**AC servo motor, 2 kW, with holding brake and absolute encoder**

**Who needs it**
- Machine builders with fast feed axes and gearboxes. Vertical axes must not drop when power goes.

**Performance**
- 2 kW at 3000 rpm: 6.37 N m continuous, 19.1 N m peak, 6000 rpm at most.
- Runs from our three-phase 200 V class amplifier: 11 A continuous, 32 A peak.
- Rotor inertia, brake included: 6 kg cm² at most.
- Shaft carries 323 N radially at its tip and 284 N axially, either way. Bearings last 15,000 h at 3000 rpm under both.
- Brake holds rated torque unpowered, with 1° of free play at most. It opens on 24 V ±10 %, also when hot. It holds and makes emergency stops only.
- Position: 20 bits a turn or better; turns are counted through power cuts on the amplifier's battery.

**Fit**
- Flange 90 mm square, pilot 80 h7 × 5, four M6 on a 100 mm circle.
- Shaft 16 h6, 30 mm usable, tip 40 mm from the flange; keyway for a 5 × 5 × 25 key; M4 in the end.
- Existing cables: power, MS size 18-10 (flange 35 mm square, holes 27 mm apart); two-pin brake and ten-pin encoder (flange 21.5 mm, holes 16 mm apart).
- Each plug comes off without disturbing the others. The power cable leaves to the side and rear.
- At most 310 mm behind the flange, 105 mm above the axis, 70 mm to the cable side, and 10 kg.

**Environment**
- 0 to 40 °C, stored to −15 °C, no fan. IP67 except at the shaft, which must keep gearbox oil out.

**Making and cost**
- 8,000 a year, mid-priced: cost matters, but not ahead of reliability.
- We are a motor maker with our own winding and machining lines. Shorter motors with this flange will follow and must share the tooling. No hand winding.

**Design reasoning**

The flange fixes the cross-section, so the torque has to come from length. The inertia limit pushes the same way. Torque goes with rotor diameter squared times length, inertia with the fourth power times length.

I settle on a rotor 47 mm over its band in a 48 mm bore, with a stack 144 mm long. Rated torque then asks for a gap shear of 6.37 / (2π × 0.0235² × 0.144) = 12.7 kPa, which is modest for a closed motor. The core and the shaft inside it give about 2.8 kg cm², the magnets 1.6, and balance rings, hub, disc and encoder about 0.7: 5.1 in all. A 60 mm rotor of equal torque would be only 88 mm long, but core and magnets would grow by (60/47)² to 7.2 kg cm², over the limit before the brake is added. Ferrite magnets have about a third of the flux of neodymium and would need a stack over 400 mm. So it is neodymium, in arcs 3.3 mm thick.

## Twelve teeth that open out

Twelve teeth and eight poles repeat four times round, so the radial pulls cancel and each phase has four equal coils to put in parallel. Cogging repeats every 15°, so the two rows of magnets are staggered by 7.5°.

Each coil has 55 turns of 0.75 mm wire. I reckon on 0.62 N m per ampere: 10.3 A at rated torque, and 19.3 N m at 32 A after some saturation. With 54 turns the peak would be 19.3 × 54/55 = 18.9 N m, too little. Four coils of 0.69 ohm in parallel give 0.173 ohm a phase, so the copper loses 3 × 10.3² × 0.173 = 55 W cold, and about 77 W at the 120 °C I plan for.

The turns fill 71 % of their room, and finished coils stand only 0.92 mm apart. No winding nozzle gets between them in a closed ring. Loose teeth would wind well, but they make twelve pieces to line up. I choose a chain: each 0.5 mm sheet is punched shut, with 0.55 mm necks at the rim. The bonded stack opens out flat, which leaves a lane of about 3 mm for the nozzle. It is then rolled shut and welded at one seam. Moulded PBT insulators cover the tooth ends and PET film between aramid papers wraps the coil sides. Copper hoops in a moulded ring join the coils.

A glass band 0.2 mm thick holds the magnets. At 6000 rpm a 22 g magnet pulls 0.022 × 628² × 0.0214 = 186 N. Eight of them put 8 × 186 / 2π = 237 N on 14.3 mm² of band, or 17 MPa. Cured glass banding bears several hundred.

## Frame and shaft

A die-cast frame would need a die for every motor length. An extruded 6063 profile is simply cut to 162 mm here and shorter for the sisters. Its bore is 0.1 mm under the stack's 82 mm. At 100 °C the aluminium has outgrown the steel by 82 × 11e-6 × 80 = 0.07 mm, so about 0.03 mm of grip remains, backed by a pin in the stack's keyway. Front bracket, rear bracket, brake housing, encoder cover and connector box are A380 die castings, turned or milled where they locate and seal; the sisters share them.

The shaft is C45, ground on its seats and hardened under the seal. At the output keyway I treat it as a 13 mm round: 323 N at 27 mm gives 40 MPa in bending, 19.1 N m gives 44 MPa in shear, together 87 MPa before notch effects. Keyway notch factors of 2.1 in bending and 3 in torsion, on the full 16 mm, make it √(46² + 3 × 71²) = 131 MPa; C45 bears about 230 MPa in reversal.

A radial load at the tip puts 323 × 225.5 / 178.5 = 408 N on the front bearing, plus 11 N of rotor weight. Pulled outward, the shaft adds 284 N and the 60 N of the rear wave washer. The equivalent load is 0.56 × 419 + 1.8 × 344 = 854 N. A 6204, rated at 12.8 kN, lasts (12800/854)³ million turns, or 18,700 h at 3000 rpm. With the shaft pointing down, the rotor's 22 N act along it: 0.56 × 408 + 1.8 × 366 = 887 N, or 16,700 h. A 6004 would fall short of 15,000 h. The 6204 locates the shaft; a 6202 floats at the rear.

A 20 × 35 × 7 FKM seal sits in the front retainer with its open side toward the gearbox. O-rings close the spigots, and flat gaskets the connectors.

## A brake behind the rear bearing

In front of the rotor, the brake's hub would have to fit a shaft thicker than the 20 mm bearing seat. Behind the rear bearing the shaft is down to 12 mm, and the brake can be built up in the open.

Six springs, each 17.7 N/mm × 4.95 mm = 88 N, press an armature and a phenolic disc against a fixed plate. With two faces at 25.8 mm mean radius, 6.37 N m needs a friction of 6.37 / (2 × 527 × 0.0258) = 0.234. The compound is bought at 0.35 to 0.45, so there is room for glazing.

The coil has 1310 turns and 49 ohms, 11.8 W at 24 V. At 21.6 V and 120 °C it still gives about 414 ampere-turns. Beating 527 N across the 0.15 mm gap takes about 200 of them in the air, and the rest drives the steel. I estimate a pull near 790 N, to be tested. Spacers ground to 10.95 mm set that gap. The price of a small coil is little wear allowance: 0.05 mm of lining. At a gap of 0.25 mm I expect the coil only to match the springs.

## Keeping the encoder true

A code disc straight on the motor shaft saves two bearings. But 0.05 mm of run-out at a 17 mm track radius is 0.17° of error, and the disc would have to be aligned on the finished motor. I give the encoder its own pair of 6801 bearings, so disc and sensor are lined up on the bench. Its spindle is drawn onto a 1 : 10 taper on the shaft's tail. A 0.3 mm stainless leaf keeps its base from turning, with nothing that slides. 512 lines read to 13 bits make 22 bits a turn, and a ring magnet with two latches counts turns.

## Where the plugs go

The power leads rise through the rear bracket into the connector box. Pointed straight back, the power plug would lie over the encoder receptacle. Pointed straight sideways, its cable would not head rearward. I turn the box 35° back from sideways. The brake receptacle stands upright on the other side of the middle, its axis 22 mm from the box's wall.

## Order of assembly

The rotor, front bracket and front bearing are built first. The framed stator is lowered over them on guide posts, because the magnets pull sideways; then comes the rear bracket.

The brake hub is pressed on with 0.02 mm of interference: 98 MPa × 326 mm² × 0.10 to 0.15 = 3.2 to 4.8 kN. A 6204 bears about 3.3 kN along its axis at rest, so the shaft's tip stands on an anvil and the bearing carries none of it. Disc, fixed plate and housing follow. Then the encoder goes on, its angle to the magnets is stored, and cover, box and receptacles close the motor.

For service, four screws open the encoder. The four long screws of the brake housing also hold the rear bracket, so opening the brake disturbs that joint.

## Check against the brief

- Continuous 6.37 N m at 40 °C without a fan: to be tested. There is no sensor in the winding; the amplifier's overload trip guards it.
- Peak 19.1 N m: 19.3 at 32 A by estimate, to be tested. Current at rated torque is 10.3 A against 11, on the same estimate. If hot magnets give less, the stack must grow.
- 6000 rpm: the band stands it. The motor's own voltage is then 0.62/√3 × 628 = 225 V, above the supply, so the amplifier must weaken the field. Torque there is to be tested.
- Inertia: met by calculation, 5.1 kg cm².
- Shaft loads and bearing life: met by calculation for fatigue, 16,700 h at the worse axial direction, shaft down. The life of the bearing's grease is to be tested.
- Brake torque: met down to a friction of 0.237, with the lining worn. Opening when hot: to be tested.
- Emergency stops: not shown. How many the 0.05 mm of lining allows, and how far a vertical axis sinks before the brake bites, has to be worked out.
- Free play: met, 0.36° in the splines and 0.17° at the spacers, 0.53° in all.
- Encoder: 22 bits by count; their noise, and the counting of turns on the battery, are to be tested.
- Flange, shaft and receptacles: met, as given.
- Plugs and cable direction: met.
- Size: met. 281 mm behind the flange, 93.3 mm above the axis, 61.2 mm to the cable side over the cap.
- Mass: met, 8.9 kg: wound stator 3.5, rotor 2.25, brake and housing 1.25, the rest 1.9.
- IP67: not met with the MS3102A, whose class isn't watertight; a sealed receptacle of the same size must replace it. The motor's sealing with that, and against oil at the shaft, is then to be tested.
- Storage at −15 °C: the rear bearing keeps 0.007 mm of its 0.02 mm play and still slides. Met at that size; the bore's tolerance must keep it above 35.013 mm.
- Shared tooling and no hand winding: met. Frame and stack change only in length, and a nozzle winds the coils.
- Cost: not costed; for 8,000 a year it has to be before release.

design.py (build123d, millimetres) builds the pieces and their assembly, and ends with product, the parts list, where each made piece names the folder of its shop programs. Its other words: bodies: what moves as one, the first standing still; joins: how the copies of a body hold; joints: a tree, each at 0 in the pose drawn; after: joints that move first; stops: copies that meet at the end of a range; springs: their two ends; cables: drawn only; order: each copy with the way it comes from, and how far; show: about six seconds of the product at work; stands: false if it is held, hung or bolted down; mounted: what a wall, door or bench holds; in_place: wound, tied or threaded where it sits; carries: the load of its use; yearly: how many are made in a year; spec: the ratings, loads, sizes and flows of such a product; drives: what moves each axis; tools: tool points with their payload. Part 1 of 3:

FILE: design.py
"""AC servo motor, 2 kW at 3000 rpm, 90 mm flange, with holding brake, absolute encoder and keywayed shaft.

Pieces are drawn along z. In the motor's own frame z runs from the mounting face to the rear, y is up and x is
to the right as seen from the rear; at() and spot() lay that frame on the floor.
"""
import math

from build123d import *


# Stations behind the mounting face
FRAME_Z = 10
REAR_Z = 165
BRAKE_Z = 197
COVER_Z = 242.5
LENGTH = 281

# Shop allowances
STOCK = 0.6  # machining stock on die castings
LEAD = 0.5  # lead-in chamfer on bores, spigots and shaft steps
SLIP = 0.04  # comes off a spigot
PRESS = 0.03  # goes onto a shaft under a pressed hub
HUB_FIT = 0.02  # as much as the sintered brake hub bears; its key takes the torque
RING_FIT = 0.006  # k5 under a bearing's inner ring
BOND = 0.02  # play in a seat that takes retaining compound
PITCH = {2.5: 0.45, 3: 0.5, 4: 0.7}
CLEARANCE = {2.5: 2.7, 3: 3.4, 4: 4.3}
DRILL_POINT = 140

# Flange, after IEC 60072: bolt circle 100, pilot 80 h7, holes for M6
FLANGE = 90
FLANGE_D = 118
FLANGE_T = 7.5
BOLT_CIRCLE = 100
BOLT_HOLE = 6.6
PILOT_D = 80
PILOT_H = 5
PILOT_FIT = 0.02
FRONT_WEB = 3
FRONT_HUB_D = 53
FRONT_SHOULDER_D = 41
FRONT_SHOULDER = 2
FRONT_ROOM_D = 83.6
RIB = 2.5

# Screws and dowels that tie the housings to the frame
TIE_CIRCLE, FRONT_TIE, NOTCH_W = 95, 60, 9.4  # the angle of the first of four
REAR_TIE_CIRCLE, REAR_TIE, REAR_NOTCH_W = 94, 120, 8.4
TIE_THREAD, FRAME_THREAD = 9, 12
NOTCH_DEPTH = 5
FRONT_DOWEL = 300
REAR_DOWEL = 240
DOWEL_D, DOWEL_L = 3, 8
DOWEL_SEAT, DOWEL_PLAY, DOWEL_HOLE = 2.98, 3.1, 5

# Seal retainer
RETAINER_D = 64.5
RETAINER_CIRCLE = 58
RETAINER_HUB_D = 40
RETAINER_HUB = 9  # ahead of the mounting face
RETAINER_BORE = 29
RETAINER_RELIEF = 0.5
RETAINER_SEAT = 2  # under the screw heads
RETAINER_NOTCH = 6.8
RETAINER_THREAD = 7
RETAINER_NIP = 0.2  # the bearing stands this far out of its seat (0.08 at its narrowest), so the retainer clamps its outer ring
POCKET_D = 59
POCKET_RIB = 4
POCKET_ANGLE = 30
POCKET_DEPTH = 3
SEAL = (20, 35, 7)  # DIN 3760 bore, outside, width
SEAL_DEPTH = 7.3

# Frame
LAND = 27.7  # half the width of a ribbed side
FLUTE_R = 44.5
GROOVE_FIRST, GROOVE_PITCH, GROOVE_COUNT, GROOVE_W = 10, 4, 3, 2.5
GROOVE_FLOOR_R = 43.3
FRAME_SPIGOT = (86, 3.5, 1)  # diameter, length, O-ring cord
SHRINK = 0.1
SPIGOT_GROWTH = 0.08  # the stack lies under the rear spigot and swells it, so that is turned smaller
STATOR_PIN = (270, 155, 5)  # angle, station, length: it runs in the stack's keyway and clocks the stator
LABEL = (50, 14, 0.1)

# Rear bracket, brake housing and encoder cover
REAR_L = BRAKE_Z - REAR_Z
HOUSING_L = COVER_Z - BRAKE_Z
COVER_L = LENGTH - COVER_Z
HOUSING_FLATS = 89.6
HOUSING_DRAFT = 0.7
HOUSING_CORNER = 19  # the side of each cut corner
CORNER_POCKET = 15
ROOM_D = 85.4  # at the mouth
ROOM_DRAFT = 1.3
TIE_CORE = 4.3  # the cored hole at its narrowest
REAR_SPIGOT = (86, 4.5, 1.5)
COVER_SPIGOT = (72, 4.5, 1.5)
REAR_HUB_D, REAR_HOLE_D = 41, 22
LEAD_WINDOW = (-9, 181, 21, 20)  # x, station, width, length
EARTH_AT, EARTH_TURN = (3, 27, 191), 130  # its screw stands 5 clear of the nearest live bar
HOUSING_WALL, HOUSING_HOLE = 4, 21
COVER_SPIGOT_BORE = 65
COVER_D, COVER_WALL, COVER_FLANGE, COVER_CIRCLE, COVER_EAR = 77, 2.5, 4, 91, 8

# Connector box: x along the receptacle, z up
BOX_X, BOX_Z, BOX_TURN = -15, 181, 35
BOX_PAD = 49.8  # above the axis
BOX_FOOT = (55, REAR_L, 4)
BOX_SCREWS = [(side * 24, back) for side in (-1, 1) for back in (-9.5, 11)]
BOX_THREAD = 5.5
BOX_BACK, BOX_FACE, BOX_W, BOX_H = -18.5, 20.5, 36, 43.5
BOX_KNEE, BOX_SLOPE, BOX_ROUND, BOX_WALL = 17, 18, 3, 3
BOX_AXIS, BOX_BORE = 26, 26
GASKET_T, GASKET_GAP = 1, 0.8  # free and squeezed
GASKET_CHANNEL = 43  # the box is screwed down on the ledges either side of it
GASKET_TAB = 6  # a notch in each ledge locates the gasket by its tab
GASKET_LIP = 1.5  # stands into the lead window and keeps the leads off its edge

# Power receptacle MS3102A18-10P: flange 35 square, holes 27 apart, thread 1 1/8-18 UNEF
POWER_FLANGE, POWER_FLANGE_T, POWER_HOLES, POWER_BARREL, POWER_FRONT = 35, 3.2, 27, 28.6, 19
POWER_BACK, POWER_CUPS, POWER_PINS, POWER_THREAD = 7, 4.5, 6.4, 7
LEAD_BEND = 15  # mean radius of the power leads behind the cups
POWER_CAP = (31.5, 35, 17)  # body, rim, height
CAP_RIBS = (4, 1.2, 0.7)  # count, width, height
# Brake and encoder receptacles, one shell size
SMALL_FLANGE, SMALL_FLANGE_T, SMALL_HOLES, SMALL_BARREL, SMALL_FRONT = 21.5, 2, 16, 17, 7.5
SMALL_BACK, SMALL_CUPS, SMALL_BORE, SMALL_THREAD = 5, 3, 13, 6
SMALL_CAP = (19, 20, 6)
BRAKE_PLUG = (15.5, 51, 208.5)  # x, height of the pad, station
ENCODER_PLUG = (0, 43, 268)
BRAKE_PINS = [(-2, 0), (2, 0)]
ENCODER_PINS = [(x, y) for y, row in ((-2.6, (-2.6, 0, 2.6)), (0, (-3.9, -1.3, 1.3, 3.9)), (2.6, (-2.6, 0, 2.6))) for x in row]

# Stator: twelve teeth, class F
STACK_Z, STACK = 24, 144
SHEET = 0.5
SHEETS = round(STACK / SHEET)
TEETH = 12
STATOR_D, STATOR_BORE = 82, 48
TOOTH_W, TIP_W, TIP_X, YOKE_X, SLOT_R = 7, 10.4, 25.4, 35.6, 0.4
HINGE_NECK, HINGE_RELIEF = 0.55, (2.6, 0.6)  # the neck at the rim that links two teeth; length and width of the slot under it
JOINT_CUT = 0.02  # the yoke is sheared through from the slot to that relief, and butts shut again
SEAM, SEAM_VEE, SEAM_GROOVE = 45, 0.6, (2, 1.1)  # angle of the joint that is parted, its locating vee, width and depth of the groove for its weld
STATOR_KEYWAY = (3.1, 1.3)  # width, depth
PEG_R, PEG_D, PEG_L, PEG_PLAY = 37.5, 1.8, 1.4, 0.1
LINER_T, LINER_PLAY, LINER_OVER = 0.2, 0.02, 2.3  # the overhang gives 2.5 of creepage from coil to core
LINER_LAP = (29, 34.5)  # the radii between which its two flaps overlap
SADDLE_H, INNER_WALL_H, OUTER_WALL_H = 3, 6, 8.6
TURNS, WIRE = 55, 0.75
STAR_RING = (46, 79, 1.4, 3.8)  # bore, outside, floor, height
BAR_D, BAR_BEND, BAR_STUB, BAR_ARC, BAR_PLAY = 1.5, 2, 3.1, 345, 0.3
BAR_R = {"U": 25.4, "V": 28.7, "W": 32, "star": 35.3}
BAR_X = {"U": -7, "V": -11, "W": -15, "star": -11}  # where each hoop starts
COIL_LEAD = 4  # degrees either side of the tooth
LEAD_HOLE, LEAD_BESIDE = 1.1, {"U": 1.1, "V": 1.1, "W": -1.1, "star": -1.1}  # a coil's end comes up beside its hoop, where it can be soldered

# Rotor: eight poles in two staggered rows
POLES, STAGGER = 8, 7.5
CORE_D, CORE_BORE = 40, 24
CORE_RIB = (1.4, 0.7)  # width, height
CORE_KEY, CORE_KEYS = (4, 1.8), 2  # width, depth; two opposite ones balance each other
MAGNET_T, MAGNET_EDGE, MAGNET_ANGLE = 3.3, 1.3, 40.5
MAGNET_L = STACK / 2 - 0.5  # a half stack may be 0.25 short, and a magnet 0.1 long
BAND_T = 0.2
BALANCE_D, BALANCE_T, BALANCE_HOLES = 46, 6, (12, 35, 6)  # count, circle, diameter

# Bearings: bore, outside, width, over the inner ring
FRONT_BEARING = (20, 47, 14, 28.6)  # 6204
REAR_BEARING = (15, 35, 11, 21.4)  # 6202
ENCODER_BEARING = (12, 21, 5, 14.9)  # 6801
SHIM = (12.1, 14.5, 0.2)  # parts the two inner rings, so that the outer rings are bonded in under preload
REAR_BEARING_Z = 180
REAR_BEARING_PLAY = 0.02  # its outer ring still slides at -15 C
CREEP_GROOVE = (37.6, 2.1)  # diameter and width, for the O-ring that keeps that ring from turning in its seat
WAVE = (34.6, 29, 0.4, 1.7)  # outside, bore, sheet, working height; 3.8 free, 60 N
CIRCLIP_T, CIRCLIP_GROOVE, CIRCLIP_SLOT = 1.2, 19, 1.3  # DIN 471 20 x 1.2
HUB_CLIP_T, HUB_CLIP_GROOVE, HUB_CLIP_SLOT = 1, 11.5, 1.1  # DIN 471 12 x 1

# Shaft: end 16 h6 x 30, keyway for a DIN 6885 key 5 x 5 x 25, centre thread M4 x 15
SHAFT_D, SHAFT_OUT, SHAFT_END = 16, 40, 30
SHAFT_FIT = 0.005  # the middle of h6
KEYWAY = (5, 3, 25, 2)  # width, depth, length, from the tip
TIP_THREAD = 15
SEAL_LAND = 19.95  # the front bearing passes over it without a scratch
TIP_CENTRE = (6, 5.2)  # mouth and depth of its 60 degree cone
COLLAR_D, SHOULDER_D, NECK_D, TAIL_D, TAIL_Z = 27, 19, 14.8, 12, 240
HUB_KEY = (4, 2.5, 12)  # DIN 6885 4 x 4 x 12: width, depth, length
TAPER_D, TAPER_L, TAPER, TAPER_THREAD = 9, 11, 0.1, 8.5  # the encoder's seat, 1 : 10, with an M3 in its end
CENTRE_HOLE = 4.4

# Splines and spacers let the braked shaft rock by 0.36 + 0.17 = 0.53 degrees
BRAKE_D, BRAKE_BORE, BRAKE_L, BRAKE_CIRCLE, BRAKE_TURN = 76, 17, 23.5, 65.6, -10
BRAKE_SPIGOT, BRAKE_PLAY, BRAKE_RELIEF = 8.5, 0.16, 0.2  # the hub centres the disc, so the body may sit easily
BRAKE_GROOVE = (34, 56, 17.5)  # inside, outside, depth
BRAKE_COUNTERBORE = (7.6, 11.5)
BRAKE_LEAD = (75, 11.5, 4.5, 11)  # angle, height, diameter, depth
SPLICE_D = 8  # the pocket beside the groove in which the leads come down to their hole, and their splices lie
SLEEVE_BORE = 3.2
BOBBIN = (34.2, 36.2, 55.4, 17)  # bore, barrel, flanges, height
BOBBIN_FLANGE = (1, 0.8)  # thickness at the barrel and at the rim
BRAKE_COIL_D = 54.6
SPRINGS, SPRING_D, SPRING_WIRE, SPRING_COILS, SPRING_FREE = 6, 6.5, 1.2, 8, 21.1
SPRING_POCKET = (6.8, 16)
AIR_GAP = 0.15
ARMATURE_T = 5.8  # it carries the whole flux from pole to pole
PLATE_T, PLATE_BORE, PLATE_SINK, PLATE_NOTCH = 3.8, 36, 9, 7.6
DISC_D, DISC_LINING, DISC_T, DISC_WEB, DISC_STOCK = 57, 46, 5, 4, 0.2
SPACER_D, SPACER_PLAY = 6.5, 0.1
SPACER_L = AIR_GAP + ARMATURE_T + DISC_T  # all three are finished to 0.02
SPLINES, SPLINE_ROOT, SPLINE_TIP, SPLINE_W, SPLINE_PLAY = 16, 30, 34, (3.4, 2.4), 0.04
SPLINE_LEAD = 1.8  # the teeth are bevelled where the disc comes on
ARMATURE_Z = BRAKE_Z + BRAKE_L + AIR_GAP
PLATE_Z = BRAKE_Z + BRAKE_L + SPACER_L
HUB_Z, HUB_L, HUB_LEAD = ARMATURE_Z + ARMATURE_T + 0.85, 10, 0.3
HUB_CLIP_Z = HUB_Z + HUB_L
HUB_KEY_Z = HUB_CLIP_Z - 0.5 - HUB_KEY[2]

# Encoder: 512 lines x 13 bits = 22 bits a turn
COUPLING_SIDE, COUPLING_T, COUPLING_HOLE = 42, 0.3, 28
COUPLING_ARM, COUPLING_SLOT, COUPLING_TAB = 1.2, (32, 1.2), 6.4  # width of an arm; length and width of the slot that frees it; width of a tab
COUPLING_CIRCLE, COUPLING_PAD = 63, 8  # its two screws on the housing, and their pads
COUPLING_Z = COVER_Z + COVER_SPIGOT[1]
BASE_Z = COUPLING_Z + COUPLING_T
SPINDLE_Z, SOCKET_DEPTH = TAIL_Z + 2, TAPER_L - 0.5
SPINDLE_SCREW_Z, SPINDLE_COUNTERBORE = 256, 5.8
BASE_D, BASE_T, FOOT_H, FOOT_D, FOOT_THREAD = 56, 3.5, 1, 5.6, 6.5  # the base's heights count from its two feet
BASE_HUB_D, BASE_HOLE, BASE_NOSE, BASE_SHOULDER, BASE_HUB_H = 25, 18, -3.6, -2.6, 8.4
GUARD_BORE, GUARD_WALL, GUARD_GAP = 50.6, 1.6, 0.3  # the wall round the disc, at its top, which ends just under the board
CODE_D, CODE_BORE, CODE_T, CODE_Z, BOARD_Z = 40, 12, 1, 260, 264
POST_D, POST_CIRCLE, POST_H, POST_THREAD = 5.5, 49, BOARD_Z - BASE_Z, 5.5
TRACK_R, TRACK_PITCH, TRACK_W = 17, 1.1, 0.7
LAMP_D, LAMP_L, LAMP_LEGS, LAMP_LEG_L, LAMP_FLANGE, LAMP_TAB = 4.7, 5, 2.54, 0.8, (5.4, 0.4), 1  # TO-46
LAMP_SEAT, LAMP_SLOT, LAMP_TOP = 5.9, 3.6, CODE_Z - 1 - BASE_Z  # the seat takes the largest TO-46 flange, 5.84, and the slot its tab and leads
SPINDLE_FLANGE = (22, 2)
COUNT_MAGNET = (14, 8, 2)
SENSOR, MASK = (5, 2.4), (6, 0.2)  # square, thickness
BOARD_D, BOARD_T, BOARD_HOLE = 56, 1.6, 6.2
LAMP_PAD_R = 23.5
HEADER_Y, HEADER_WAYS, HEADER_PITCH, HEADER_H, PLUG_H = -13, 6, 2, 6, 8


# ---------------------------------------------------------------- sketches and tools that several pieces share

def polar(radius, angle):
    return radius * math.cos(math.radians(angle)), radius * math.sin(math.radians(angle))


def circle_of(diameter, count, first):
    return [polar(diameter / 2, first + 360 * k / count) for k in range(count)]


def square_of(side):
    return [(x * side / 2, y * side / 2) for x, y in ((1, 1), (-1, 1), (-1, -1), (1, -1))]


def lean(depth, draft):
    return depth * math.tan(math.radians(draft))


def outline(*corners, plane=Plane.XY):
    """A face through corners (a, b), rounded where one is (a, b, radius)."""
    with BuildSketch(plane) as face:
        Polygon(*[corner[:2] for corner in corners], align=None)
        for radius in sorted({corner[2] for corner in corners if len(corner) == 3}):
            rounded = [corner[:2] for corner in corners if corner[2:] == (radius,)]
            fillet([vertex for vertex in face.vertices() if any(math.dist(place, (vertex.X, vertex.Y)) < 0.001 for place in rounded)], radius)
    return face.sketch


def section(*corners):
    """Half a section through the axis, in (radius, z)."""
    return outline(*corners, plane=Plane.XZ)


def ring(bore, outside, low, high):
    return section((bore / 2, low), (outside / 2, low), (outside / 2, high), (bore / 2, high))


def drilled(diameter, depth):
    """What a drill takes out, from z = 0 down."""
    with BuildPart() as hole:
        revolve(section((0, 0), (diameter / 2, 0), (diameter / 2, -depth), (0, -depth - lean(diameter / 2, 90 - DRILL_POINT / 2))), Axis.Z)
    return hole.part


def tapped(size, depth):
    """A blind thread, with two pitches of core hole under it."""
    with BuildPart() as hole:
        add(drilled(size - PITCH[size], depth + 2 * PITCH[size]))
        Cylinder(size / 2, depth, align=(Align.CENTER, Align.CENTER, Align.MAX))
    return hole.part


def core_pin(diameter, depth, draft=2):
    """A cored hole with its draft, from z = 0 down."""
    with BuildPart() as pin:
        Cone(diameter / 2, diameter / 2 + lean(depth, draft), depth, align=(Align.CENTER, Align.CENTER, Align.MAX))
    return pin.part


def rib(root, *crest):
    """A cast rib along x that stands on z = root; crest: (radius, z)."""
    thick = [(radius, top, RIB / 2 - lean(abs(top - root), 2)) for radius, top in crest]
    with BuildPart() as web:
        loft([outline((-RIB / 2, root), (RIB / 2, root), (half, top), (-half, top), plane=Plane.YZ.offset(radius)) for radius, top, half in thick], ruled=True)
    return web.part


FRONT_TIES, REAR_TIES = circle_of(TIE_CIRCLE, 4, FRONT_TIE), circle_of(REAR_TIE_CIRCLE, 4, REAR_TIE)


def notches(ties, width, z):
    """Four notches round the tie screws, each open to its side of the square."""
    x, y = ties[0]
    with BuildSketch(Plane.XY.offset(z)) as cuts:
        with PolarLocations(0, 4):
            with Locations((x, y + width)):
                SlotCenterToCenter(2 * width, width, rotation=90)
    return cuts.sketch


def flutes(z):
    """The four corner flutes that let the mounting bolts in."""
    with BuildSketch(Plane.XY.offset(z)) as cuts:
        with PolarLocations(0, 4):
            with Locations((LAND, LAND)):
                Rectangle(FLANGE / 4, FLANGE / 4, align=Align.MIN)
        Circle(FLUTE_R, mode=Mode.SUBTRACT)
        fillet(cuts.vertices(), 1.5)
    return cuts.sketch


def octagon(flats, z):
    half, land = flats / 2, flats / 2 - HOUSING_CORNER
    corners = [(half, -land), (half, land), (land, half), (-land, half), (-half, land), (-half, -land), (-land, -half), (land, -half)]
    return outline(*[(x, y, 2) for x, y in corners], plane=Plane.XY.offset(z))


def corner_pockets(z):
    """They keep the walls even in the corners of the octagon."""
    with BuildSketch(Plane.XY.offset(z)) as pockets:
        with PolarLocations(46.5, 4, 45):
            RectangleRounded(4.4, 15, 2)
    return pockets.sketch


def recess(spigot, face, way):
    """The turned seat for a spigot, from its mouth in; way is the sign of z into the piece."""
    radius, depth = spigot[0] / 2, spigot[1] + 0.2
    return [(radius + LEAD, face), (radius, face + way * LEAD), (radius, face + way * depth)]


def spigot_contour(spigot, face, way):
    """A turned spigot, from its tip to its shoulder; way is the sign of z out of the piece."""
    radius, tip = (spigot[0] - SLIP) / 2, face + way * spigot[1]
    return [(radius - LEAD, tip), (radius, tip - way * LEAD), (radius, face)]


def o_ring_groove(spigot, face, way):
    """Root diameter, low and high z of the groove in a spigot: the cord is squeezed by a fifth."""
    diameter, length, cord = spigot
    middle = face + way * length / 2
    return diameter - 1.6 * cord, middle - 0.7 * cord, middle + 0.7 * cord


def pad_plane(x, height, z):
    """The face of a connector pad on top of a housing."""
    return Plane((x, height, z), x_dir=(-1, 0, 0), z_dir=(0, 1, 0))


def connector_pad(x, height, end):
    """A cast pad for a small receptacle, which runs back from the parting face."""
    with BuildPart() as pad:
        with BuildSketch(Plane.XY.offset(-STOCK)):
            with Locations((x, height + STOCK + 0.2)):
                RectangleRounded(SMALL_FLANGE + 0.8, 20, 1.2, align=(Align.CENTER, Align.MAX))
        extrude(amount=end + STOCK, taper=HOUSING_DRAFT)
    return pad.part


# ---------------------------------------------------------------- front bracket and seal retainer

FRONT_RING_GROOVE = (FRONT_BEARING[1] + 2.8, 0.85)  # diameter, and depth below the retainer, round the bearing's mouth
PILOT_CONTOUR = [((PILOT_D - PILOT_FIT) / 2 - LEAD, -PILOT_H), ((PILOT_D - PILOT_FIT) / 2, LEAD - PILOT_H), ((PILOT_D - PILOT_FIT) / 2, 0), (FLANGE_D / 2 + 1, 0)]
FRONT_BORE_CONTOUR = [
    (RETAINER_D / 2 + LEAD, -PILOT_H), (RETAINER_D / 2, LEAD - PILOT_H), (RETAINER_D / 2, RETAINER_NIP), (FRONT_RING_GROOVE[0] / 2, RETAINER_NIP), (FRONT_RING_GROOVE[0] / 2, FRONT_RING_GROOVE[1]),
    (FRONT_BEARING[1] / 2 + 0.3, FRONT_RING_GROOVE[1]), (FRONT_BEARING[1] / 2, FRONT_RING_GROOVE[1] + 0.3), (FRONT_BEARING[1] / 2, FRONT_BEARING[2]), (FRONT_SHOULDER_D / 2 - 0.5, FRONT_BEARING[2])]


def front_bracket_casting():
    hub_end, back = FRONT_BEARING[2] + FRONT_SHOULDER, FRAME_Z + STOCK
    with BuildPart() as casting:
        with BuildSketch(Plane.XY.offset(-STOCK)) as plate:
            Rectangle(FLANGE, FLANGE)
            Circle(FLANGE_D / 2, mode=Mode.INTERSECT)
            fillet(plate.vertices(), 2)
        extrude(amount=back + STOCK, taper=1.5)
        extrude(flutes(back), amount=FLANGE_T - back, taper=4, mode=Mode.SUBTRACT)
        extrude(notches(FRONT_TIES, NOTCH_W, -STOCK), amount=NOTCH_DEPTH + STOCK, taper=4.5, mode=Mode.SUBTRACT)
        # pilot ring
        revolve(section((RETAINER_D / 2 - 0.7, -STOCK), (RETAINER_D / 2 - 0.3, -PILOT_H), (PILOT_D / 2 + 0.4, -PILOT_H), (PILOT_D / 2 + 0.6, -STOCK)), Axis.Z)
        # room for the coil ends, bearing hub, ribs and screw bosses
        revolve(section((0, FRONT_WEB), (FRONT_ROOM_D / 2, FRONT_WEB, 1.5), (FRAME_SPIGOT[0] / 2 - 0.4, back), (0, back)), Axis.Z, mode=Mode.SUBTRACT)
        revolve(section((0, 1), (FRONT_HUB_D / 2 + 3, 1), (FRONT_HUB_D / 2 + 3, FRONT_WEB), (FRONT_HUB_D / 2 + 0.4, FRONT_WEB, 1.5), (FRONT_HUB_D / 2, hub_end, 1), (0, hub_end)), Axis.Z)
        with PolarLocations(0, 8):
            add(rib(FRONT_WEB - 1, (FRONT_HUB_D / 2 - 1, 13), (33.5, 6), (FRONT_ROOM_D / 2 + 0.8, 6)))
        with BuildSketch(Plane.XY.offset(FRONT_WEB - 1)):
            with Locations(circle_of(RETAINER_CIRCLE, 4, 45)):
                Circle(3.6)
        extrude(amount=8.5, taper=2)
        with Locations([(x, y, back) for x, y in circle_of(TIE_CIRCLE, 4, FRONT_DOWEL)]):
            add(core_pin(2.5, DOWEL_HOLE + STOCK), mode=Mode.SUBTRACT)
        seat = FRONT_BEARING[2] - STOCK
        revolve(section((0, -STOCK), (FRONT_BEARING[1] / 2 - 0.3, -STOCK), (FRONT_BEARING[1] / 2 - 0.9, seat), (FRONT_SHOULDER_D / 2 + 0.3, seat), (FRONT_SHOULDER_D / 2, hub_end), (0, hub_end)), Axis.Z, mode=Mode.SUBTRACT)
    return casting.part


def make_front_bracket():
    with BuildPart() as bracket:
        add(front_bracket_casting())
        revolve(section(*PILOT_CONTOUR, (FLANGE_D / 2 + 1, -PILOT_H)), Axis.Z, mode=Mode.SUBTRACT)
        revolve(section(*FRONT_BORE_CONTOUR, (0, FRONT_BEARING[2]), (0, -PILOT_H)), Axis.Z, mode=Mode.SUBTRACT)
        seat = recess(FRAME_SPIGOT, FRAME_Z, -1)
        revolve(section((FLANGE_D / 2, FRAME_Z + 1), (FLANGE_D / 2, FRAME_Z), *seat, (FRONT_ROOM_D / 2, seat[-1][1]), (FRONT_ROOM_D / 2, FRAME_Z + 1)), Axis.Z, mode=Mode.SUBTRACT)
        with Locations(Plane.XY.offset(FRAME_Z)):
            with Locations(circle_of(BOLT_CIRCLE, 4, 45)):
                Hole(BOLT_HOLE / 2)
            with Locations(FRONT_TIES):
                Hole(CLEARANCE[4] / 2)
            with Locations(polar(TIE_CIRCLE / 2, FRONT_DOWEL)):
                add(drilled(DOWEL_PLAY, DOWEL_HOLE), mode=Mode.SUBTRACT)
        with Locations([(x, y, RETAINER_NIP) for x, y in circle_of(RETAINER_CIRCLE, 4, 45)]):
            add(tapped(3, RETAINER_THREAD), rotation=(180, 0, 0), mode=Mode.SUBTRACT)
    return bracket.part


# The retainer's z = 0 is its back, which bears on the bearing's outer ring; its hub points to +z.
RETAINER_RIM = [((RETAINER_D - SLIP) / 2 - LEAD, 0), ((RETAINER_D - SLIP) / 2, LEAD), ((RETAINER_D - SLIP) / 2, PILOT_H)]
SEAL_CONTOUR = [(SEAL[1] / 2 + LEAD, RETAINER_HUB), (SEAL[1] / 2, RETAINER_HUB - 2 * LEAD), (SEAL[1] / 2, RETAINER_HUB - SEAL_DEPTH), (RETAINER_BORE / 2 - 0.5, RETAINER_HUB - SEAL_DEPTH)]


def retainer_casting():
    hub, floor = RETAINER_HUB_D / 2, RETAINER_HUB - SEAL_DEPTH + 0.4
    with BuildPart() as casting:
        revolve(section(
            (RETAINER_BORE / 2, RETAINER_RELIEF), (FRONT_SHOULDER_D / 2, RETAINER_RELIEF), (FRONT_SHOULDER_D / 2 + 1.1, -STOCK), (RETAINER_D / 2 + 0.5, -STOCK), (RETAINER_D / 2 + 0.3, PILOT_H),
            (hub + 0.4, PILOT_H, 0.8), (hub, RETAINER_HUB), (SEAL[1] / 2 - 0.3, RETAINER_HUB), (SEAL[1] / 2 - 0.8, floor), (RETAINER_BORE / 2 + 0.2, floor)), Axis.Z)
        with BuildSketch(Plane.XY.offset(PILOT_H + 0.5)) as pockets:
            with PolarLocations(0, 4):
                Polygon(polar(RETAINER_D, -POCKET_ANGLE), polar(RETAINER_D, POCKET_ANGLE), (0, 0), align=None)
            Circle(POCKET_D / 2, mode=Mode.INTERSECT)
            Circle(hub + 0.6, mode=Mode.SUBTRACT)
            with PolarLocations(0, 2, angular_range=180):
                Rectangle(RETAINER_D, POCKET_RIB, mode=Mode.SUBTRACT)
            fillet(pockets.vertices(), 1.3)
        extrude(amount=-POCKET_DEPTH - 0.5, taper=8, mode=Mode.SUBTRACT)
        fillet([edge for edge in casting.edges(Select.LAST) if abs(edge.center().Z - (PILOT_H - POCKET_DEPTH)) < 0.01], 0.6)
        with BuildSketch(Plane.XY.offset(PILOT_H)):
            with PolarLocations(RETAINER_CIRCLE / 2 + 3, 4, 45):
                SlotCenterToCenter(6, RETAINER_NOTCH)
        extrude(amount=RETAINER_SEAT - PILOT_H, taper=6, mode=Mode.SUBTRACT)
    return casting.part


def make_retainer():
    with BuildPart() as retainer:
        add(retainer_casting())
        revolve(section((0, -1), (0, 0), *RETAINER_RIM, (RETAINER_D, PILOT_H), (RETAINER_D, -1)), Axis.Z, mode=Mode.SUBTRACT)
        revolve(section(*SEAL_CONTOUR, (0, SEAL_CONTOUR[-1][1]), (0, RETAINER_HUB)), Axis.Z, mode=Mode.SUBTRACT)
        with Locations(circle_of(RETAINER_CIRCLE, 4, 45)):
            Hole(CLEARANCE[3] / 2)
    return retainer.part


# ---------------------------------------------------------------- frame

FRAME_L = REAR_Z - FRAME_Z
FRAME_BORE = STATOR_D - SHRINK
FRAME_AS_EXTRUDED = STATOR_D - 3
FRAME_STOP, FRAME_UNDERCUT = STACK_Z - FRAME_Z, (0.5, 2.5)  # the stack stops on this shoulder, 1.5 wide; depth and length of the undercut there
FRAME_BORE_CONTOUR = [
    (FRAME_BORE / 2 + LEAD, FRAME_L + FRAME_SPIGOT[1]), (FRAME_BORE / 2, FRAME_L + FRAME_SPIGOT[1] - LEAD), (FRAME_BORE / 2, FRAME_STOP + FRAME_UNDERCUT[1]),
    (FRAME_BORE / 2 + FRAME_UNDERCUT[0], FRAME_STOP + 1), (FRAME_BORE / 2 + FRAME_UNDERCUT[0], FRAME_STOP), (FRAME_AS_EXTRUDED / 2 - 0.5, FRAME_STOP)]
STATOR_PIN_PLANE = Plane((*polar(FLANGE / 2, STATOR_PIN[0]), STATOR_PIN[1] - FRAME_Z), z_dir=(*polar(1, STATOR_PIN[0]), 0))
# Face, way out, spigot, screws and dowel of each end
FRAME_ENDS = [(0, -1, FRAME_SPIGOT, FRONT_TIES, FRONT_DOWEL), (FRAME_L, 1, (FRAME_SPIGOT[0] - SPIGOT_GROWTH, *FRAME_SPIGOT[1:]), REAR_TIES, REAR_DOWEL)]


def frame_profile():
    with BuildSketch() as profile:
        Rectangle(FLANGE, FLANGE)
        add(flutes(0), mode=Mode.SUBTRACT)
        fillet([corner for corner in profile.vertices() if max(abs(corner.X), abs(corner.Y)) > FLANGE / 2 - 0.01], 1)
        for k in range(GROOVE_COUNT):
            x = GROOVE_FIRST + k * GROOVE_PITCH
            with PolarLocations(0, 4):
                with Locations([(side * x, math.sqrt(GROOVE_FLOOR_R**2 - (x - GROOVE_W / 4) ** 2)) for side in (-1, 1)]):
                    RectangleRounded(GROOVE_W, 10, 0.8, align=(Align.CENTER, Align.MIN), mode=Mode.SUBTRACT)
        fillet([corner for corner in profile.vertices() if max(abs(corner.X), abs(corner.Y)) > FLANGE / 2 - 0.01 and min(abs(corner.X), abs(corner.Y)) < LAND - 3], 0.4)
        Circle(FRAME_AS_EXTRUDED / 2, mode=Mode.SUBTRACT)
    return profile.sketch


def make_frame():
    over = FRAME_SPIGOT[1]
    with BuildPart() as frame:
        extrude(Pos(0, 0, -over) * frame_profile(), amount=FRAME_L + 2 * over)
        revolve(section(*FRAME_BORE_CONTOUR, (0, FRAME_STOP), (0, FRAME_L + over)), Axis.Z, mode=Mode.SUBTRACT)
        for face, way, spigot, ties, dowel in FRAME_ENDS:
            tip = face + way * over
            revolve(section(*spigot_contour(spigot, face, way), (FLANGE, face), (FLANGE, tip)), Axis.Z, mode=Mode.SUBTRACT)
            root, low, high = o_ring_groove(spigot, face, way)
            revolve(ring(root, FLANGE, low, high), Axis.Z, mode=Mode.SUBTRACT)
            with Locations([(x, y, face) for x, y in ties]):
                add(tapped(4, FRAME_THREAD), rotation=(90 - 90 * way, 0, 0), mode=Mode.SUBTRACT)
            with Locations((*polar(TIE_CIRCLE / 2, dowel), face)):
                add(drilled(DOWEL_SEAT, DOWEL_HOLE), rotation=(90 - 90 * way, 0, 0), mode=Mode.SUBTRACT)
        with Locations(STATOR_PIN_PLANE):
            Hole(DOWEL_SEAT / 2, STATOR_PIN[2])
    return frame.part


def make_label():
    with BuildPart() as label:
        with BuildSketch():
            RectangleRounded(LABEL[0], LABEL[1], 1.5)
        extrude(amount=LABEL[2])
    return label.part


# ---------------------------------------------------------------- rear bracket, brake housing, encoder cover

REAR_FLOOR = REAR_BEARING_Z + REAR_BEARING[2] + WAVE[3] - REAR_Z
REAR_HUB = REAR_BEARING_Z - 1 - REAR_Z
REAR_SEAT = REAR_BEARING[1] + REAR_BEARING_PLAY
REAR_BORE_CONTOUR = [(REAR_SEAT / 2 + LEAD, REAR_HUB), (REAR_SEAT / 2, REAR_HUB + LEAD), (REAR_SEAT / 2, REAR_FLOOR), (REAR_HOLE_D / 2 - 0.5, REAR_FLOOR)]
CREEP_Z = REAR_BEARING_Z + REAR_BEARING[2] / 2
CREEP_EDGES = [CREEP_Z - REAR_Z + side * CREEP_GROOVE[1] / 2 for side in (-1, 1)]
BRAKE_SEAT_CONTOUR = [(BRAKE_D / 2 + LEAD, REAR_L + REAR_SPIGOT[1]), (BRAKE_D / 2, REAR_L + REAR_SPIGOT[1] - LEAD), (BRAKE_D / 2, REAR_L), (REAR_HOLE_D / 2 - 0.5, REAR_L)]
BRAKE_MOUNTS = circle_of(BRAKE_CIRCLE, 3, BRAKE_TURN + 30)
BOX_PAD_PLANE = pad_plane(BOX_X, BOX_PAD, BOX_Z - REAR_Z)


def lead_pin():
    """The slide that cores the way for the power leads."""
    with BuildPart() as pin:
        with BuildSketch(pad_plane(LEAD_WINDOW[0], BOX_PAD + 1, LEAD_WINDOW[1] - REAR_Z)):
            RectangleRounded(*LEAD_WINDOW[2:], 3)
        extrude(amount=-15, taper=2.5)
    return pin.part


def tie_cores(low, high):
    """The holes for the tie screws, cored from both sides."""
    middle, wide = (low + high) / 2, TIE_CORE / 2 + lean((high - low) / 2, 1.5)
    with BuildPart() as core:
        revolve(section((0, low), (wide, low), (TIE_CORE / 2, middle), (wide, high), (0, high)), Axis.Z)
    return [Pos(x, y) * core.part for x, y in REAR_TIES]


def rear_bracket_casting():
    back = REAR_L + STOCK
    with BuildPart() as casting:
        extrude(octagon(FLANGE, -STOCK), amount=back + STOCK, taper=HOUSING_DRAFT)
        left, right, top = BOX_X - BOX_FOOT[0] / 2, BOX_X + BOX_FOOT[0] / 2, BOX_PAD + STOCK + 0.2
        extrude(outline((left, 20), (right, 20), (right, top, 1.2), (left, top, 1.2), plane=Plane.XY.offset(-STOCK)), amount=back + STOCK, taper=HOUSING_DRAFT)
        extrude(corner_pockets(back), amount=-CORNER_POCKET, taper=1.5, mode=Mode.SUBTRACT)
        extrude(outline((-40, 42.1, 1.5), (-28.5, 42.1, 1.5), (-28.5, 34.5, 1.5), (-40, 21.5, 1.5), plane=Plane.XY.offset(back)), amount=4 - back, dir=(0, 0, 1), taper=1.5, mode=Mode.SUBTRACT)
        add(tie_cores(-STOCK, back), mode=Mode.SUBTRACT)
        revolve(section((BRAKE_D / 2 - 0.7, back), (REAR_SPIGOT[0] / 2 + 0.6, back), (REAR_SPIGOT[0] / 2 + 0.3, REAR_L + REAR_SPIGOT[1] + 0.3), (BRAKE_D / 2 - 0.3, REAR_L + REAR_SPIGOT[1] + 0.3)), Axis.Z)
        # room for the coil ends, round the bearing hub
        revolve(section(
            (0, -STOCK), (ROOM_D / 2, -STOCK), (ROOM_D / 2 - lean(REAR_FLOOR, ROOM_DRAFT), REAR_FLOOR, 1.5),
            (REAR_HUB_D / 2 + 0.6, REAR_FLOOR, 1.5), (REAR_HUB_D / 2, REAR_HUB, 1), (REAR_BEARING[1] / 2 - 0.3, REAR_HUB), (REAR_BEARING[1] / 2 - 0.9, REAR_FLOOR - STOCK),
            (REAR_HOLE_D / 2 + 0.4, REAR_FLOOR - STOCK), (REAR_HOLE_D / 2, back), (0, back)), Axis.Z, mode=Mode.SUBTRACT)
        with PolarLocations(0, 5, BRAKE_TURN + 150, 300):  # the earth lug's boss stands in place of a sixth rib
            add(rib(REAR_FLOOR + 1, (REAR_HUB_D / 2 - 1, 18), (27, 23), (ROOM_D / 2, 23)))
        with BuildSketch(Plane.XY.offset(REAR_FLOOR + 1)):
            with Locations(BRAKE_MOUNTS):
                Circle(4.5)
        extrude(amount=-6.5, taper=3)
        with BuildSketch(Plane.XY.offset(REAR_FLOOR + 1)):
            with Locations(EARTH_AT[:2]):
                Circle(5.5)
        extrude(amount=EARTH_AT[2] - REAR_Z - REAR_FLOOR - 1, taper=3)
        add(lead_pin(), mode=Mode.SUBTRACT)
    return casting.part


def make_rear_bracket():
    tip = REAR_L + REAR_SPIGOT[1]
    with BuildPart() as bracket:
        add(rear_bracket_casting())
        seat = recess(FRAME_SPIGOT, 0, 1)
        revolve(section((FLANGE, -1), (FLANGE, 0), *seat, (0, seat[-1][1]), (0, -1)), Axis.Z, mode=Mode.SUBTRACT)
        revolve(section(*REAR_BORE_CONTOUR, (0, REAR_FLOOR), (0, REAR_HUB)), Axis.Z, mode=Mode.SUBTRACT)
        revolve(ring(REAR_HOLE_D, CREEP_GROOVE[0], *CREEP_EDGES), Axis.Z, mode=Mode.SUBTRACT)
        revolve(section(*BRAKE_SEAT_CONTOUR[::-1], *spigot_contour(REAR_SPIGOT, REAR_L, 1), (FLANGE, REAR_L), (FLANGE, tip + 1), (0, tip + 1), (0, REAR_L)), Axis.Z, mode=Mode.SUBTRACT)
        root, low, high = o_ring_groove(REAR_SPIGOT, REAR_L, 1)
        revolve(ring(root, FLANGE, low, high), Axis.Z, mode=Mode.SUBTRACT)
        with Locations([*BRAKE_MOUNTS, EARTH_AT[:2]]):
            Hole(4 / 2)
        with Locations(polar(TIE_CIRCLE / 2, REAR_DOWEL)):
            add(drilled(DOWEL_PLAY, DOWEL_HOLE), rotation=(180, 0, 0), mode=Mode.SUBTRACT)
        with Locations((*polar(TIE_CIRCLE / 2, REAR_DOWEL), REAR_L)):
            add(drilled(DOWEL_SEAT, DOWEL_HOLE), mode=Mode.SUBTRACT)
        split(bisect_by=BOX_PAD_PLANE, keep=Keep.BOTTOM)
        with Locations(BOX_PAD_PLANE):
            Box(GASKET_CHANNEL, REAR_L + 2, 2 * GASKET_GAP, mode=Mode.SUBTRACT)
            Box(BOX_FOOT[0] + 2, GASKET_TAB, 2 * GASKET_GAP, mode=Mode.SUBTRACT)
            with Locations(BOX_SCREWS):
                add(tapped(3, BOX_THREAD), mode=Mode.SUBTRACT)
    return bracket.part


HOUSING_FLOOR = HOUSING_L - HOUSING_WALL
COUPLING_SCREWS = circle_of(COUPLING_CIRCLE, 2, 0)
BRAKE_PAD_PLANE = pad_plane(BRAKE_PLUG[0], BRAKE_PLUG[1], BRAKE_PLUG[2] - BRAKE_Z)


def brake_pin():
    """The slide that cores the hole under the brake receptacle."""
    return BRAKE_PAD_PLANE.offset(1) * core_pin(SMALL_BORE, 21)


def brake_housing_casting():
    back = HOUSING_L + STOCK
    with BuildPart() as casting:
        extrude(octagon(HOUSING_FLATS, -STOCK), amount=back + STOCK, taper=HOUSING_DRAFT)
        add(connector_pad(*BRAKE_PLUG[:2], BRAKE_PLUG[2] - BRAKE_Z + SMALL_FLANGE / 2 + 0.5))
        extrude(corner_pockets(-STOCK), amount=CORNER_POCKET, taper=1.5, mode=Mode.SUBTRACT)
        extrude(notches(REAR_TIES, REAR_NOTCH_W, back), amount=-NOTCH_DEPTH - STOCK, taper=4.5, mode=Mode.SUBTRACT)
        tip = HOUSING_L + COVER_SPIGOT[1] + 0.3
        revolve(section((COVER_SPIGOT_BORE / 2 - 0.7, back), (COVER_SPIGOT[0] / 2 + 0.6, back), (COVER_SPIGOT[0] / 2 + 0.3, tip), (COVER_SPIGOT_BORE / 2 - 0.3, tip)), Axis.Z)
        # room for the brake, the floor under the encoder, and the pads for its coupling
        floor = HOUSING_L - 1
        revolve(section(
            (0, -STOCK), (ROOM_D / 2, -STOCK), (ROOM_D / 2 - lean(HOUSING_FLOOR, ROOM_DRAFT), HOUSING_FLOOR, 1.5), (HOUSING_HOLE / 2 + 0.3, HOUSING_FLOOR),
            (HOUSING_HOLE / 2, floor), (COVER_SPIGOT_BORE / 2 - 0.85, floor, 0.8), (COVER_SPIGOT_BORE / 2 - 0.7, back), (0, back)), Axis.Z, mode=Mode.SUBTRACT)
        with BuildSketch(Plane.XY.offset(floor - 1)):
            with Locations(COUPLING_SCREWS):
                Circle(COUPLING_PAD / 2 + 0.4)
        extrude(amount=tip - floor + 1, taper=4)
        add(brake_pin(), mode=Mode.SUBTRACT)
    return casting.part


def make_brake_housing():
    tip = HOUSING_L + COVER_SPIGOT[1]
    with BuildPart() as housing:
        add(brake_housing_casting())
        seat = recess(REAR_SPIGOT, 0, 1)
        revolve(section((FLANGE, -1), (FLANGE, 0), *seat, (0, seat[-1][1]), (0, -1)), Axis.Z, mode=Mode.SUBTRACT)
        revolve(section((0, tip), *spigot_contour(COVER_SPIGOT, HOUSING_L, 1), (FLANGE, HOUSING_L), (FLANGE, tip + 1), (0, tip + 1)), Axis.Z, mode=Mode.SUBTRACT)
        root, low, high = o_ring_groove(COVER_SPIGOT, HOUSING_L, 1)
        revolve(ring(root, FLANGE, low, high), Axis.Z, mode=Mode.SUBTRACT)
        with Locations(REAR_TIES):
            Hole(CLEARANCE[4] / 2)
        with Locations(COUPLING_SCREWS):
            Hole(3 / 2)
        with Locations([(x, y, HOUSING_L) for x, y in circle_of(COVER_CIRCLE, 4, 45)]):
            add(tapped(4, TIE_THREAD), mode=Mode.SUBTRACT)
        with Locations(polar(TIE_CIRCLE / 2, REAR_DOWEL)):
            add(drilled(DOWEL_PLAY, DOWEL_HOLE), rotation=(180, 0, 0), mode=Mode.SUBTRACT)
        split(bisect_by=BRAKE_PAD_PLANE, keep=Keep.BOTTOM)
        with Locations(BRAKE_PAD_PLANE):
            with Locations(square_of(SMALL_HOLES)):
                add(tapped(2.5, SMALL_THREAD), mode=Mode.SUBTRACT)
    return housing.part


ENCODER_PAD_PLANE = pad_plane(ENCODER_PLUG[0], ENCODER_PLUG[1], ENCODER_PLUG[2] - COVER_Z)


def encoder_pin():
    """The slide that cores the hole under the encoder receptacle."""
    return ENCODER_PAD_PLANE.offset(1) * core_pin(SMALL_BORE, 14)


def cover_casting():
    ledge, end = COVER_SPIGOT[1] - 0.3, COVER_L - COVER_WALL
    with BuildPart() as casting:
        with BuildSketch(Plane.XY.offset(-STOCK)) as flange:
            Circle(COVER_D / 2 + 1.5)
            with PolarLocations(COVER_CIRCLE / 2 - 4, 4, 45):
                SlotCenterToCenter(8, COVER_EAR)
            fillet([corner for corner in flange.vertices() if abs(math.hypot(corner.X, corner.Y) - COVER_D / 2 - 1.5) < 0.01 and abs(corner.Y) > 1], 3)
        extrude(amount=COVER_FLANGE + STOCK, taper=2)
        revolve(section((0, 0), (COVER_D / 2, 0), (COVER_D / 2 - lean(COVER_L, 1), COVER_L, 4), (0, COVER_L)), Axis.Z)
        add(connector_pad(*ENCODER_PLUG[:2], ENCODER_PLUG[2] - COVER_Z + SMALL_FLANGE / 2 + 0.5))
        inside = COVER_D / 2 - COVER_WALL - 0.6
        revolve(section((0, -STOCK), (COVER_SPIGOT[0] / 2 - 0.3, -STOCK), (inside, ledge), (inside - lean(end - ledge, 1.5), end, 2), (0, end)), Axis.Z, mode=Mode.SUBTRACT)
        add(encoder_pin(), mode=Mode.SUBTRACT)
    return casting.part


def make_encoder_cover():
    with BuildPart() as cover:
        add(cover_casting())
        seat = recess(COVER_SPIGOT, 0, 1)
        revolve(section((FLANGE, -1), (FLANGE, 0), *seat, (0, seat[-1][1]), (0, -1)), Axis.Z, mode=Mode.SUBTRACT)
        with Locations(circle_of(COVER_CIRCLE, 4, 45)):
            Hole(CLEARANCE[4] / 2)
        split(bisect_by=ENCODER_PAD_PLANE, keep=Keep.BOTTOM)
        with Locations(ENCODER_PAD_PLANE):
            with Locations(square_of(SMALL_HOLES)):
                add(tapped(2.5, SMALL_THREAD), mode=Mode.SUBTRACT)
    return cover.part


# ---------------------------------------------------------------- connector box

BOX_FACE_PLANE = Plane((BOX_FACE, 0, BOX_AXIS), x_dir=(0, 1, 0), z_dir=(1, 0, 0))
BOX_FACE_FOOT = BOX_AXIS - POWER_FLANGE / 2 - 0.5  # the milled face ends here
BOX_HOLES = [tuple(Vector(x, y).rotate(Axis.Z, -BOX_TURN))[:2] for x, y in BOX_SCREWS]
BOX_ROOM = [(-15.5, -5.5), (-2, -15), (9, -15), (12, -9.8), (17, -8.5), (17, 4.5), (2, 15), (-11.5, 15), (-15.5, 9)]  # stays within the gasket
BOX_RELIEFS = [(-13.3, -13, 5, 19), (15.3, 12.6, 6, 10.5)]  # core pins under the overhanging corners: x, y, diameter, depth


def box_pin():
    """The slide that cores the hole for the power receptacle."""
    return BOX_FACE_PLANE.offset(2) * core_pin(BOX_BORE - 0.4, 18, 1.5)


def box_slope(inset):
    """The plane of the box's sloping back, facing out."""
    return Plane((BOX_BACK + inset + lean(BOX_KNEE, 1), 0, BOX_KNEE), z_dir=(-1, 0, lean(1, BOX_SLOPE)))


def box_room():
    with BuildPart() as room:
        extrude(outline(*[(x, y, 2.5) for x, y in BOX_ROOM], plane=Plane.XY.offset(-STOCK)), amount=BOX_H - BOX_WALL + STOCK, taper=1.5)
        split(bisect_by=box_slope(BOX_WALL), keep=Keep.BOTTOM)
    return room.part


def box_reliefs():
    return [Pos(x, y, -STOCK) * Rot(180, 0, 0) * core_pin(diameter, depth) for x, y, diameter, depth in BOX_RELIEFS]


def box_casting():
    with BuildPart() as casting:
        with BuildSketch(Plane.XY.offset(-STOCK)):
            with Locations((BOX_BACK, 0)):
                Rectangle(BOX_FACE + 1.1 - BOX_BACK, BOX_W, align=(Align.MIN, Align.CENTER))
        extrude(amount=BOX_H + STOCK, taper=1)
        split(bisect_by=box_slope(0), keep=Keep.BOTTOM)
        fillet([edge for edge in casting.edges() if 0 < edge.center().Z and edge.center().X < BOX_FACE - 1 and abs(edge.center().Z - BOX_KNEE) > 0.1], BOX_ROUND)
        with BuildSketch(Plane.XY.offset(-STOCK)):
            RectangleRounded(*BOX_FOOT[:2], 3, rotation=-BOX_TURN)
        extrude(amount=BOX_FOOT[2] + STOCK, taper=2)
        add([box_room(), *box_reliefs()], mode=Mode.SUBTRACT)
        add(box_pin(), mode=Mode.SUBTRACT)
    return casting.part


def make_connector_box():
    with BuildPart() as box:
        add(box_casting())
        split(bisect_by=Plane.XY, keep=Keep.TOP)
        with Locations((BOX_FACE, 0, BOX_FACE_FOOT)):
            Box(5, BOX_W + 2, BOX_H, align=(Align.MIN, Align.CENTER, Align.MIN), mode=Mode.SUBTRACT)
        with Locations(BOX_HOLES):
            Hole(CLEARANCE[3] / 2)
        with Locations(BOX_FACE_PLANE):
            with Locations(square_of(POWER_HOLES)):
                add(tapped(3, POWER_THREAD), mode=Mode.SUBTRACT)
    return box.part


def make_box_gasket():
    with BuildPart() as gasket:
        with BuildSketch():
            RectangleRounded(GASKET_CHANNEL - 0.5, BOX_FOOT[1] - 0.5, 1.5)
            RectangleRounded(BOX_FOOT[0] - 1, GASKET_TAB - 0.4, 1)
            with Locations((BOX_X - LEAD_WINDOW[0], LEAD_WINDOW[1] - BOX_Z)):
                RectangleRounded(*[side - 2 * GASKET_LIP for side in LEAD_WINDOW[2:]], 3, mode=Mode.SUBTRACT)
        extrude(amount=GASKET_T)
    return gasket.part


# ---------------------------------------------------------------- stator

HALF_SLOT = 180 / TEETH


def turned(x, y, angle):
    return tuple(Vector(x, y).rotate(Axis.Z, angle))[:2]


SLOT_FLOOR = YOKE_X / math.cos(math.radians(HALF_SLOT))
HINGE_R = STATOR_D / 2 - HINGE_NECK - HINGE_RELIEF[1] / 2
HINGES = [SEAM + 360 * k / TEETH for k in range(1, TEETH)]
SEAM_FLOOR = STATOR_D / 2 - SEAM_GROOVE[1]
SEAM_CUT = [(SLOT_FLOOR - 1, 0), *[((SLOT_FLOOR + SEAM_FLOOR) / 2 + k * SEAM_VEE, SEAM_VEE * (k == 0)) for k in (-1, 0, 1)], (SEAM_FLOOR + 0.05, 0)]

def slot_punch():
    """One slot about the x axis, from its mouth round to its mouth."""
    tip, *inner = [turned(x, y, -HALF_SLOT) for x, y in ((TIP_X, TIP_W / 2), (TIP_X, TOOTH_W / 2), (YOKE_X, TOOTH_W / 2))]
    side = [(STATOR_BORE / 2 - 2, tip[1]), tip, *[(x, y, SLOT_R) for x, y in inner]]
    return [*side, (SLOT_FLOOR, 0, SLOT_R), *[(x, -y, *radius) for x, y, *radius in side[::-1]]]


def rim_punch(width, depth):
    """A notch in the rim, about the x axis."""
    floor, out = STATOR_D / 2 - depth, STATOR_D / 2 + 0.5
    return [(floor, -width / 2, 0.3), (out, -width / 2), (out, width / 2), (floor, width / 2, 0.3)]


def make_stator_lamination():
    """A chain of twelve teeth, hinged at the rim and parted at one seam.

    It is punched shut, so that it is round. The bonded stack is opened out flat, which strains each neck by 7% and leaves a lane of 3 for the
    nozzle between full coils; once wound it is rolled shut again and the seam is laser welded. The frame then presses all twelve joints together.
    """
    with BuildPart() as lamination:
        with BuildSketch():
            Circle(STATOR_D / 2)
            Circle(STATOR_BORE / 2, mode=Mode.SUBTRACT)
            with PolarLocations(0, TEETH, HALF_SLOT):
                add(outline(*slot_punch()), mode=Mode.SUBTRACT)
            with PolarLocations(PEG_R, TEETH):
                Circle(PEG_D / 2, mode=Mode.SUBTRACT)
            with Locations([Rot(0, 0, angle) * Pos(HINGE_R) for angle in HINGES]):
                SlotOverall(*HINGE_RELIEF, rotation=90, mode=Mode.SUBTRACT)
                Rectangle(HINGE_R - SLOT_FLOOR + 1, JOINT_CUT, align=(Align.MAX, Align.CENTER), mode=Mode.SUBTRACT)
            with Locations(Rot(0, 0, SEAM)):
                add(outline(*[(x, y - JOINT_CUT / 2) for x, y in SEAM_CUT], *[(x, y + JOINT_CUT / 2) for x, y in SEAM_CUT[::-1]]), mode=Mode.SUBTRACT)
                add(outline(*rim_punch(*SEAM_GROOVE)), mode=Mode.SUBTRACT)
            with Locations(Rot(0, 0, STATOR_PIN[0])):
                add(outline(*rim_punch(*STATOR_KEYWAY)), mode=Mode.SUBTRACT)
        extrude(amount=SHEET)
    return lamination.part


LINER_L = STACK + 2 * LINER_OVER


def beside_middle(x, gap):
    """The point at x along the tooth that lies gap short of the slot's middle."""
    return x, lean(x, HALF_SLOT) - gap / math.cos(math.radians(HALF_SLOT))


def liner_line(depth):
    """A line in the liner, depth under its outer face: from the end of the outer flap by tip, flank and yoke to the end of the inner flap."""
    tip, flank, yoke = TIP_X + depth, TOOTH_W / 2 + depth, YOKE_X - depth
    outer, inner = LINER_PLAY + depth, 2 * LINER_PLAY + LINER_T + depth
    folds = [beside_middle(tip, outer), (tip, flank), (yoke, flank), beside_middle(yoke, inner)]
    return [turned(LINER_LAP[1], -outer, HALF_SLOT), *[(x, y, SLOT_R - depth) for x, y in folds], turned(LINER_LAP[0], -inner, HALF_SLOT)]


def make_slot_liner():
    """It wraps one side of a coil all round. Its flaps stand open for winding; folded over each other they shut the slot's mouth and part the phases."""
    with BuildPart() as liner:
        extrude(outline(*liner_line(0), *liner_line(LINER_T)[::-1]), amount=LINER_L / 2, both=True)
    return liner.part


def make_tooth_insulator():
    """It stands on a tooth's end; the coil lies over its saddle, between its two walls."""
    with BuildPart() as insulator:
        with BuildSketch():
            with Locations((TIP_X - 0.5, 0)):
                Rectangle(YOKE_X - TIP_X + 1, TOOTH_W, align=(Align.MIN, Align.CENTER))
        extrude(amount=SADDLE_H)
        fillet(insulator.edges().filter_by(Axis.X).group_by(Axis.Z)[-1], 0.6)
        with BuildSketch():
            with Locations((TIP_X, 0)):
                Rectangle(1.1, TIP_W + 1, align=(Align.MAX, Align.CENTER))
        extrude(amount=INNER_WALL_H, taper=1)
        with BuildSketch():
            with Locations((YOKE_X, 0)):
                Rectangle(1.6, 18, align=(Align.MIN, Align.CENTER))
            with Locations((YOKE_X, 0)):
                Rectangle(3, 3, align=(Align.MIN, Align.CENTER))
        extrude(amount=OUTER_WALL_H, taper=1)
        with Locations((PEG_R, 0, OUTER_WALL_H / 2)):
            Cylinder((PEG_D - PEG_PLAY) / 2, OUTER_WALL_H + 2 * PEG_L)
    return insulator.part


COIL_INNER, COIL_OUTER, COIL_FLANK = TIP_X + LINER_T + LINER_PLAY, YOKE_X - LINER_T - LINER_PLAY, TOOTH_W / 2 + LINER_T + LINER_PLAY
COIL_GAP = 2 * LINER_T + 3 * LINER_PLAY  # to the middle of the slot


def coil_build(x):
    """The winding's thickness at x along the tooth: it fills the liner."""
    return beside_middle(x, COIL_GAP)[1] - COIL_FLANK


def make_coil():
    """Wound in layers; its turns, with their enamel, fill 71% of this room; 0.69 ohms. z = 0 is the middle of the stack."""
    corners = [(COIL_INNER, COIL_FLANK), (COIL_OUTER, COIL_FLANK), beside_middle(COIL_OUTER, COIL_GAP), beside_middle(COIL_INNER, COIL_GAP)]
    with BuildPart() as coil:
        with BuildSketch(Plane.YZ.offset(COIL_INNER), mode=Mode.PRIVATE) as window:
            RectangleRounded(2 * COIL_FLANK, STACK + 2 * SADDLE_H, SADDLE_H - LINER_OVER)
        path = (Plane.YZ.offset(COIL_INNER) * window.sketch_local).wire()
        sweep(outline(*[(x, y, WIRE / 2) for x, y in corners]), path)
    return coil.part


BAR_START = {bar: math.degrees(math.acos(BAR_X[bar] / radius) + BAR_BEND / radius) for bar, radius in BAR_R.items()}
# The coils of a phase lie in parallel: each starts on its phase's hoop and ends on the star hoop.
COIL_LEADS = [(BAR_R[bar] + LEAD_BESIDE[bar], 360 * k / TEETH + side * COIL_LEAD) for k in range(TEETH) for bar, side in (("UVW"[k % 3], 1), ("star", -1))]


def make_connection_ring():
    bore, outside, floor, height = STAR_RING
    with BuildPart() as carrier:
        revolve(section((bore / 2, 0), (outside / 2, 0), (outside / 2, floor), (BAR_R["star"] + 2, floor), (BAR_R["star"] + 1.9, height), (bore / 2 + 0.1, height)), Axis.Z)
        for bar, radius in BAR_R.items():  # each groove ends where its hoop does, and so clocks it
            before, after = math.degrees(((BAR_BEND + BAR_D / 2) * (bar != "star") + BAR_PLAY) / radius), math.degrees(BAR_PLAY / radius)
            groove = section((radius - BAR_D / 2, floor), (radius + BAR_D / 2, floor), (radius + BAR_D / 2 + 0.1, height), (radius - BAR_D / 2 - 0.1, height))
            revolve(Rot(0, 0, BAR_START[bar] - before) * groove, Axis.Z, before + BAR_ARC + after, mode=Mode.SUBTRACT)
        with PolarLocations(PEG_R, TEETH):
            Hole(PEG_D / 2)
        with Locations([polar(*lead) for lead in COIL_LEADS]):
            Hole(LEAD_HOLE / 2)
    return carrier.part


def bus_bar(radius, stub):
    """An open hoop of copper wire from the x axis round; a phase's hoop starts with an upright stub for its lead."""
    with BuildPart() as bar:
        with BuildLine() as path:
            if stub:
                Line((radius, -BAR_BEND, BAR_BEND + BAR_STUB), (radius, -BAR_BEND, BAR_BEND))
                TangentArc((radius, -BAR_BEND, BAR_BEND), (radius, 0, 0), tangent=(0, 0, -1))
            CenterArc((0, 0), radius, 0, BAR_ARC)
        start = Plane((radius, -BAR_BEND, BAR_BEND + BAR_STUB)) if stub else Plane((radius, 0, 0), z_dir=(0, 1, 0))
        with BuildSketch(start):
            Circle(BAR_D / 2)
        sweep(path=path.line)
    return bar.part


def make_bus_bar_u():
    return bus_bar(BAR_R["U"], True)


def make_bus_bar_v():
    return bus_bar(BAR_R["V"], True)


def make_bus_bar_w():
    return bus_bar(BAR_R["W"], True)


def make_star_bar():
    return bus_bar(BAR_R["star"], False)


# ---------------------------------------------------------------- rotor

COLLAR_END = STACK_Z - BALANCE_T
CORE_END = STACK_Z + STACK + BALANCE_T + 1
# The shaft's steps from the tip: diameter, and the station where each ends.
SHAFT_STEPS = [
    (SHAFT_D - SHAFT_FIT, SHAFT_END - SHAFT_OUT), (FRONT_BEARING[0] + RING_FIT, FRONT_BEARING[2]), (COLLAR_D, COLLAR_END), (CORE_BORE + PRESS, CORE_END),
    (SHOULDER_D, REAR_BEARING_Z), (REAR_BEARING[0] + RING_FIT, REAR_BEARING_Z + REAR_BEARING[2] + 1), (NECK_D, HUB_Z), (TAIL_D + HUB_FIT, TAIL_Z)]
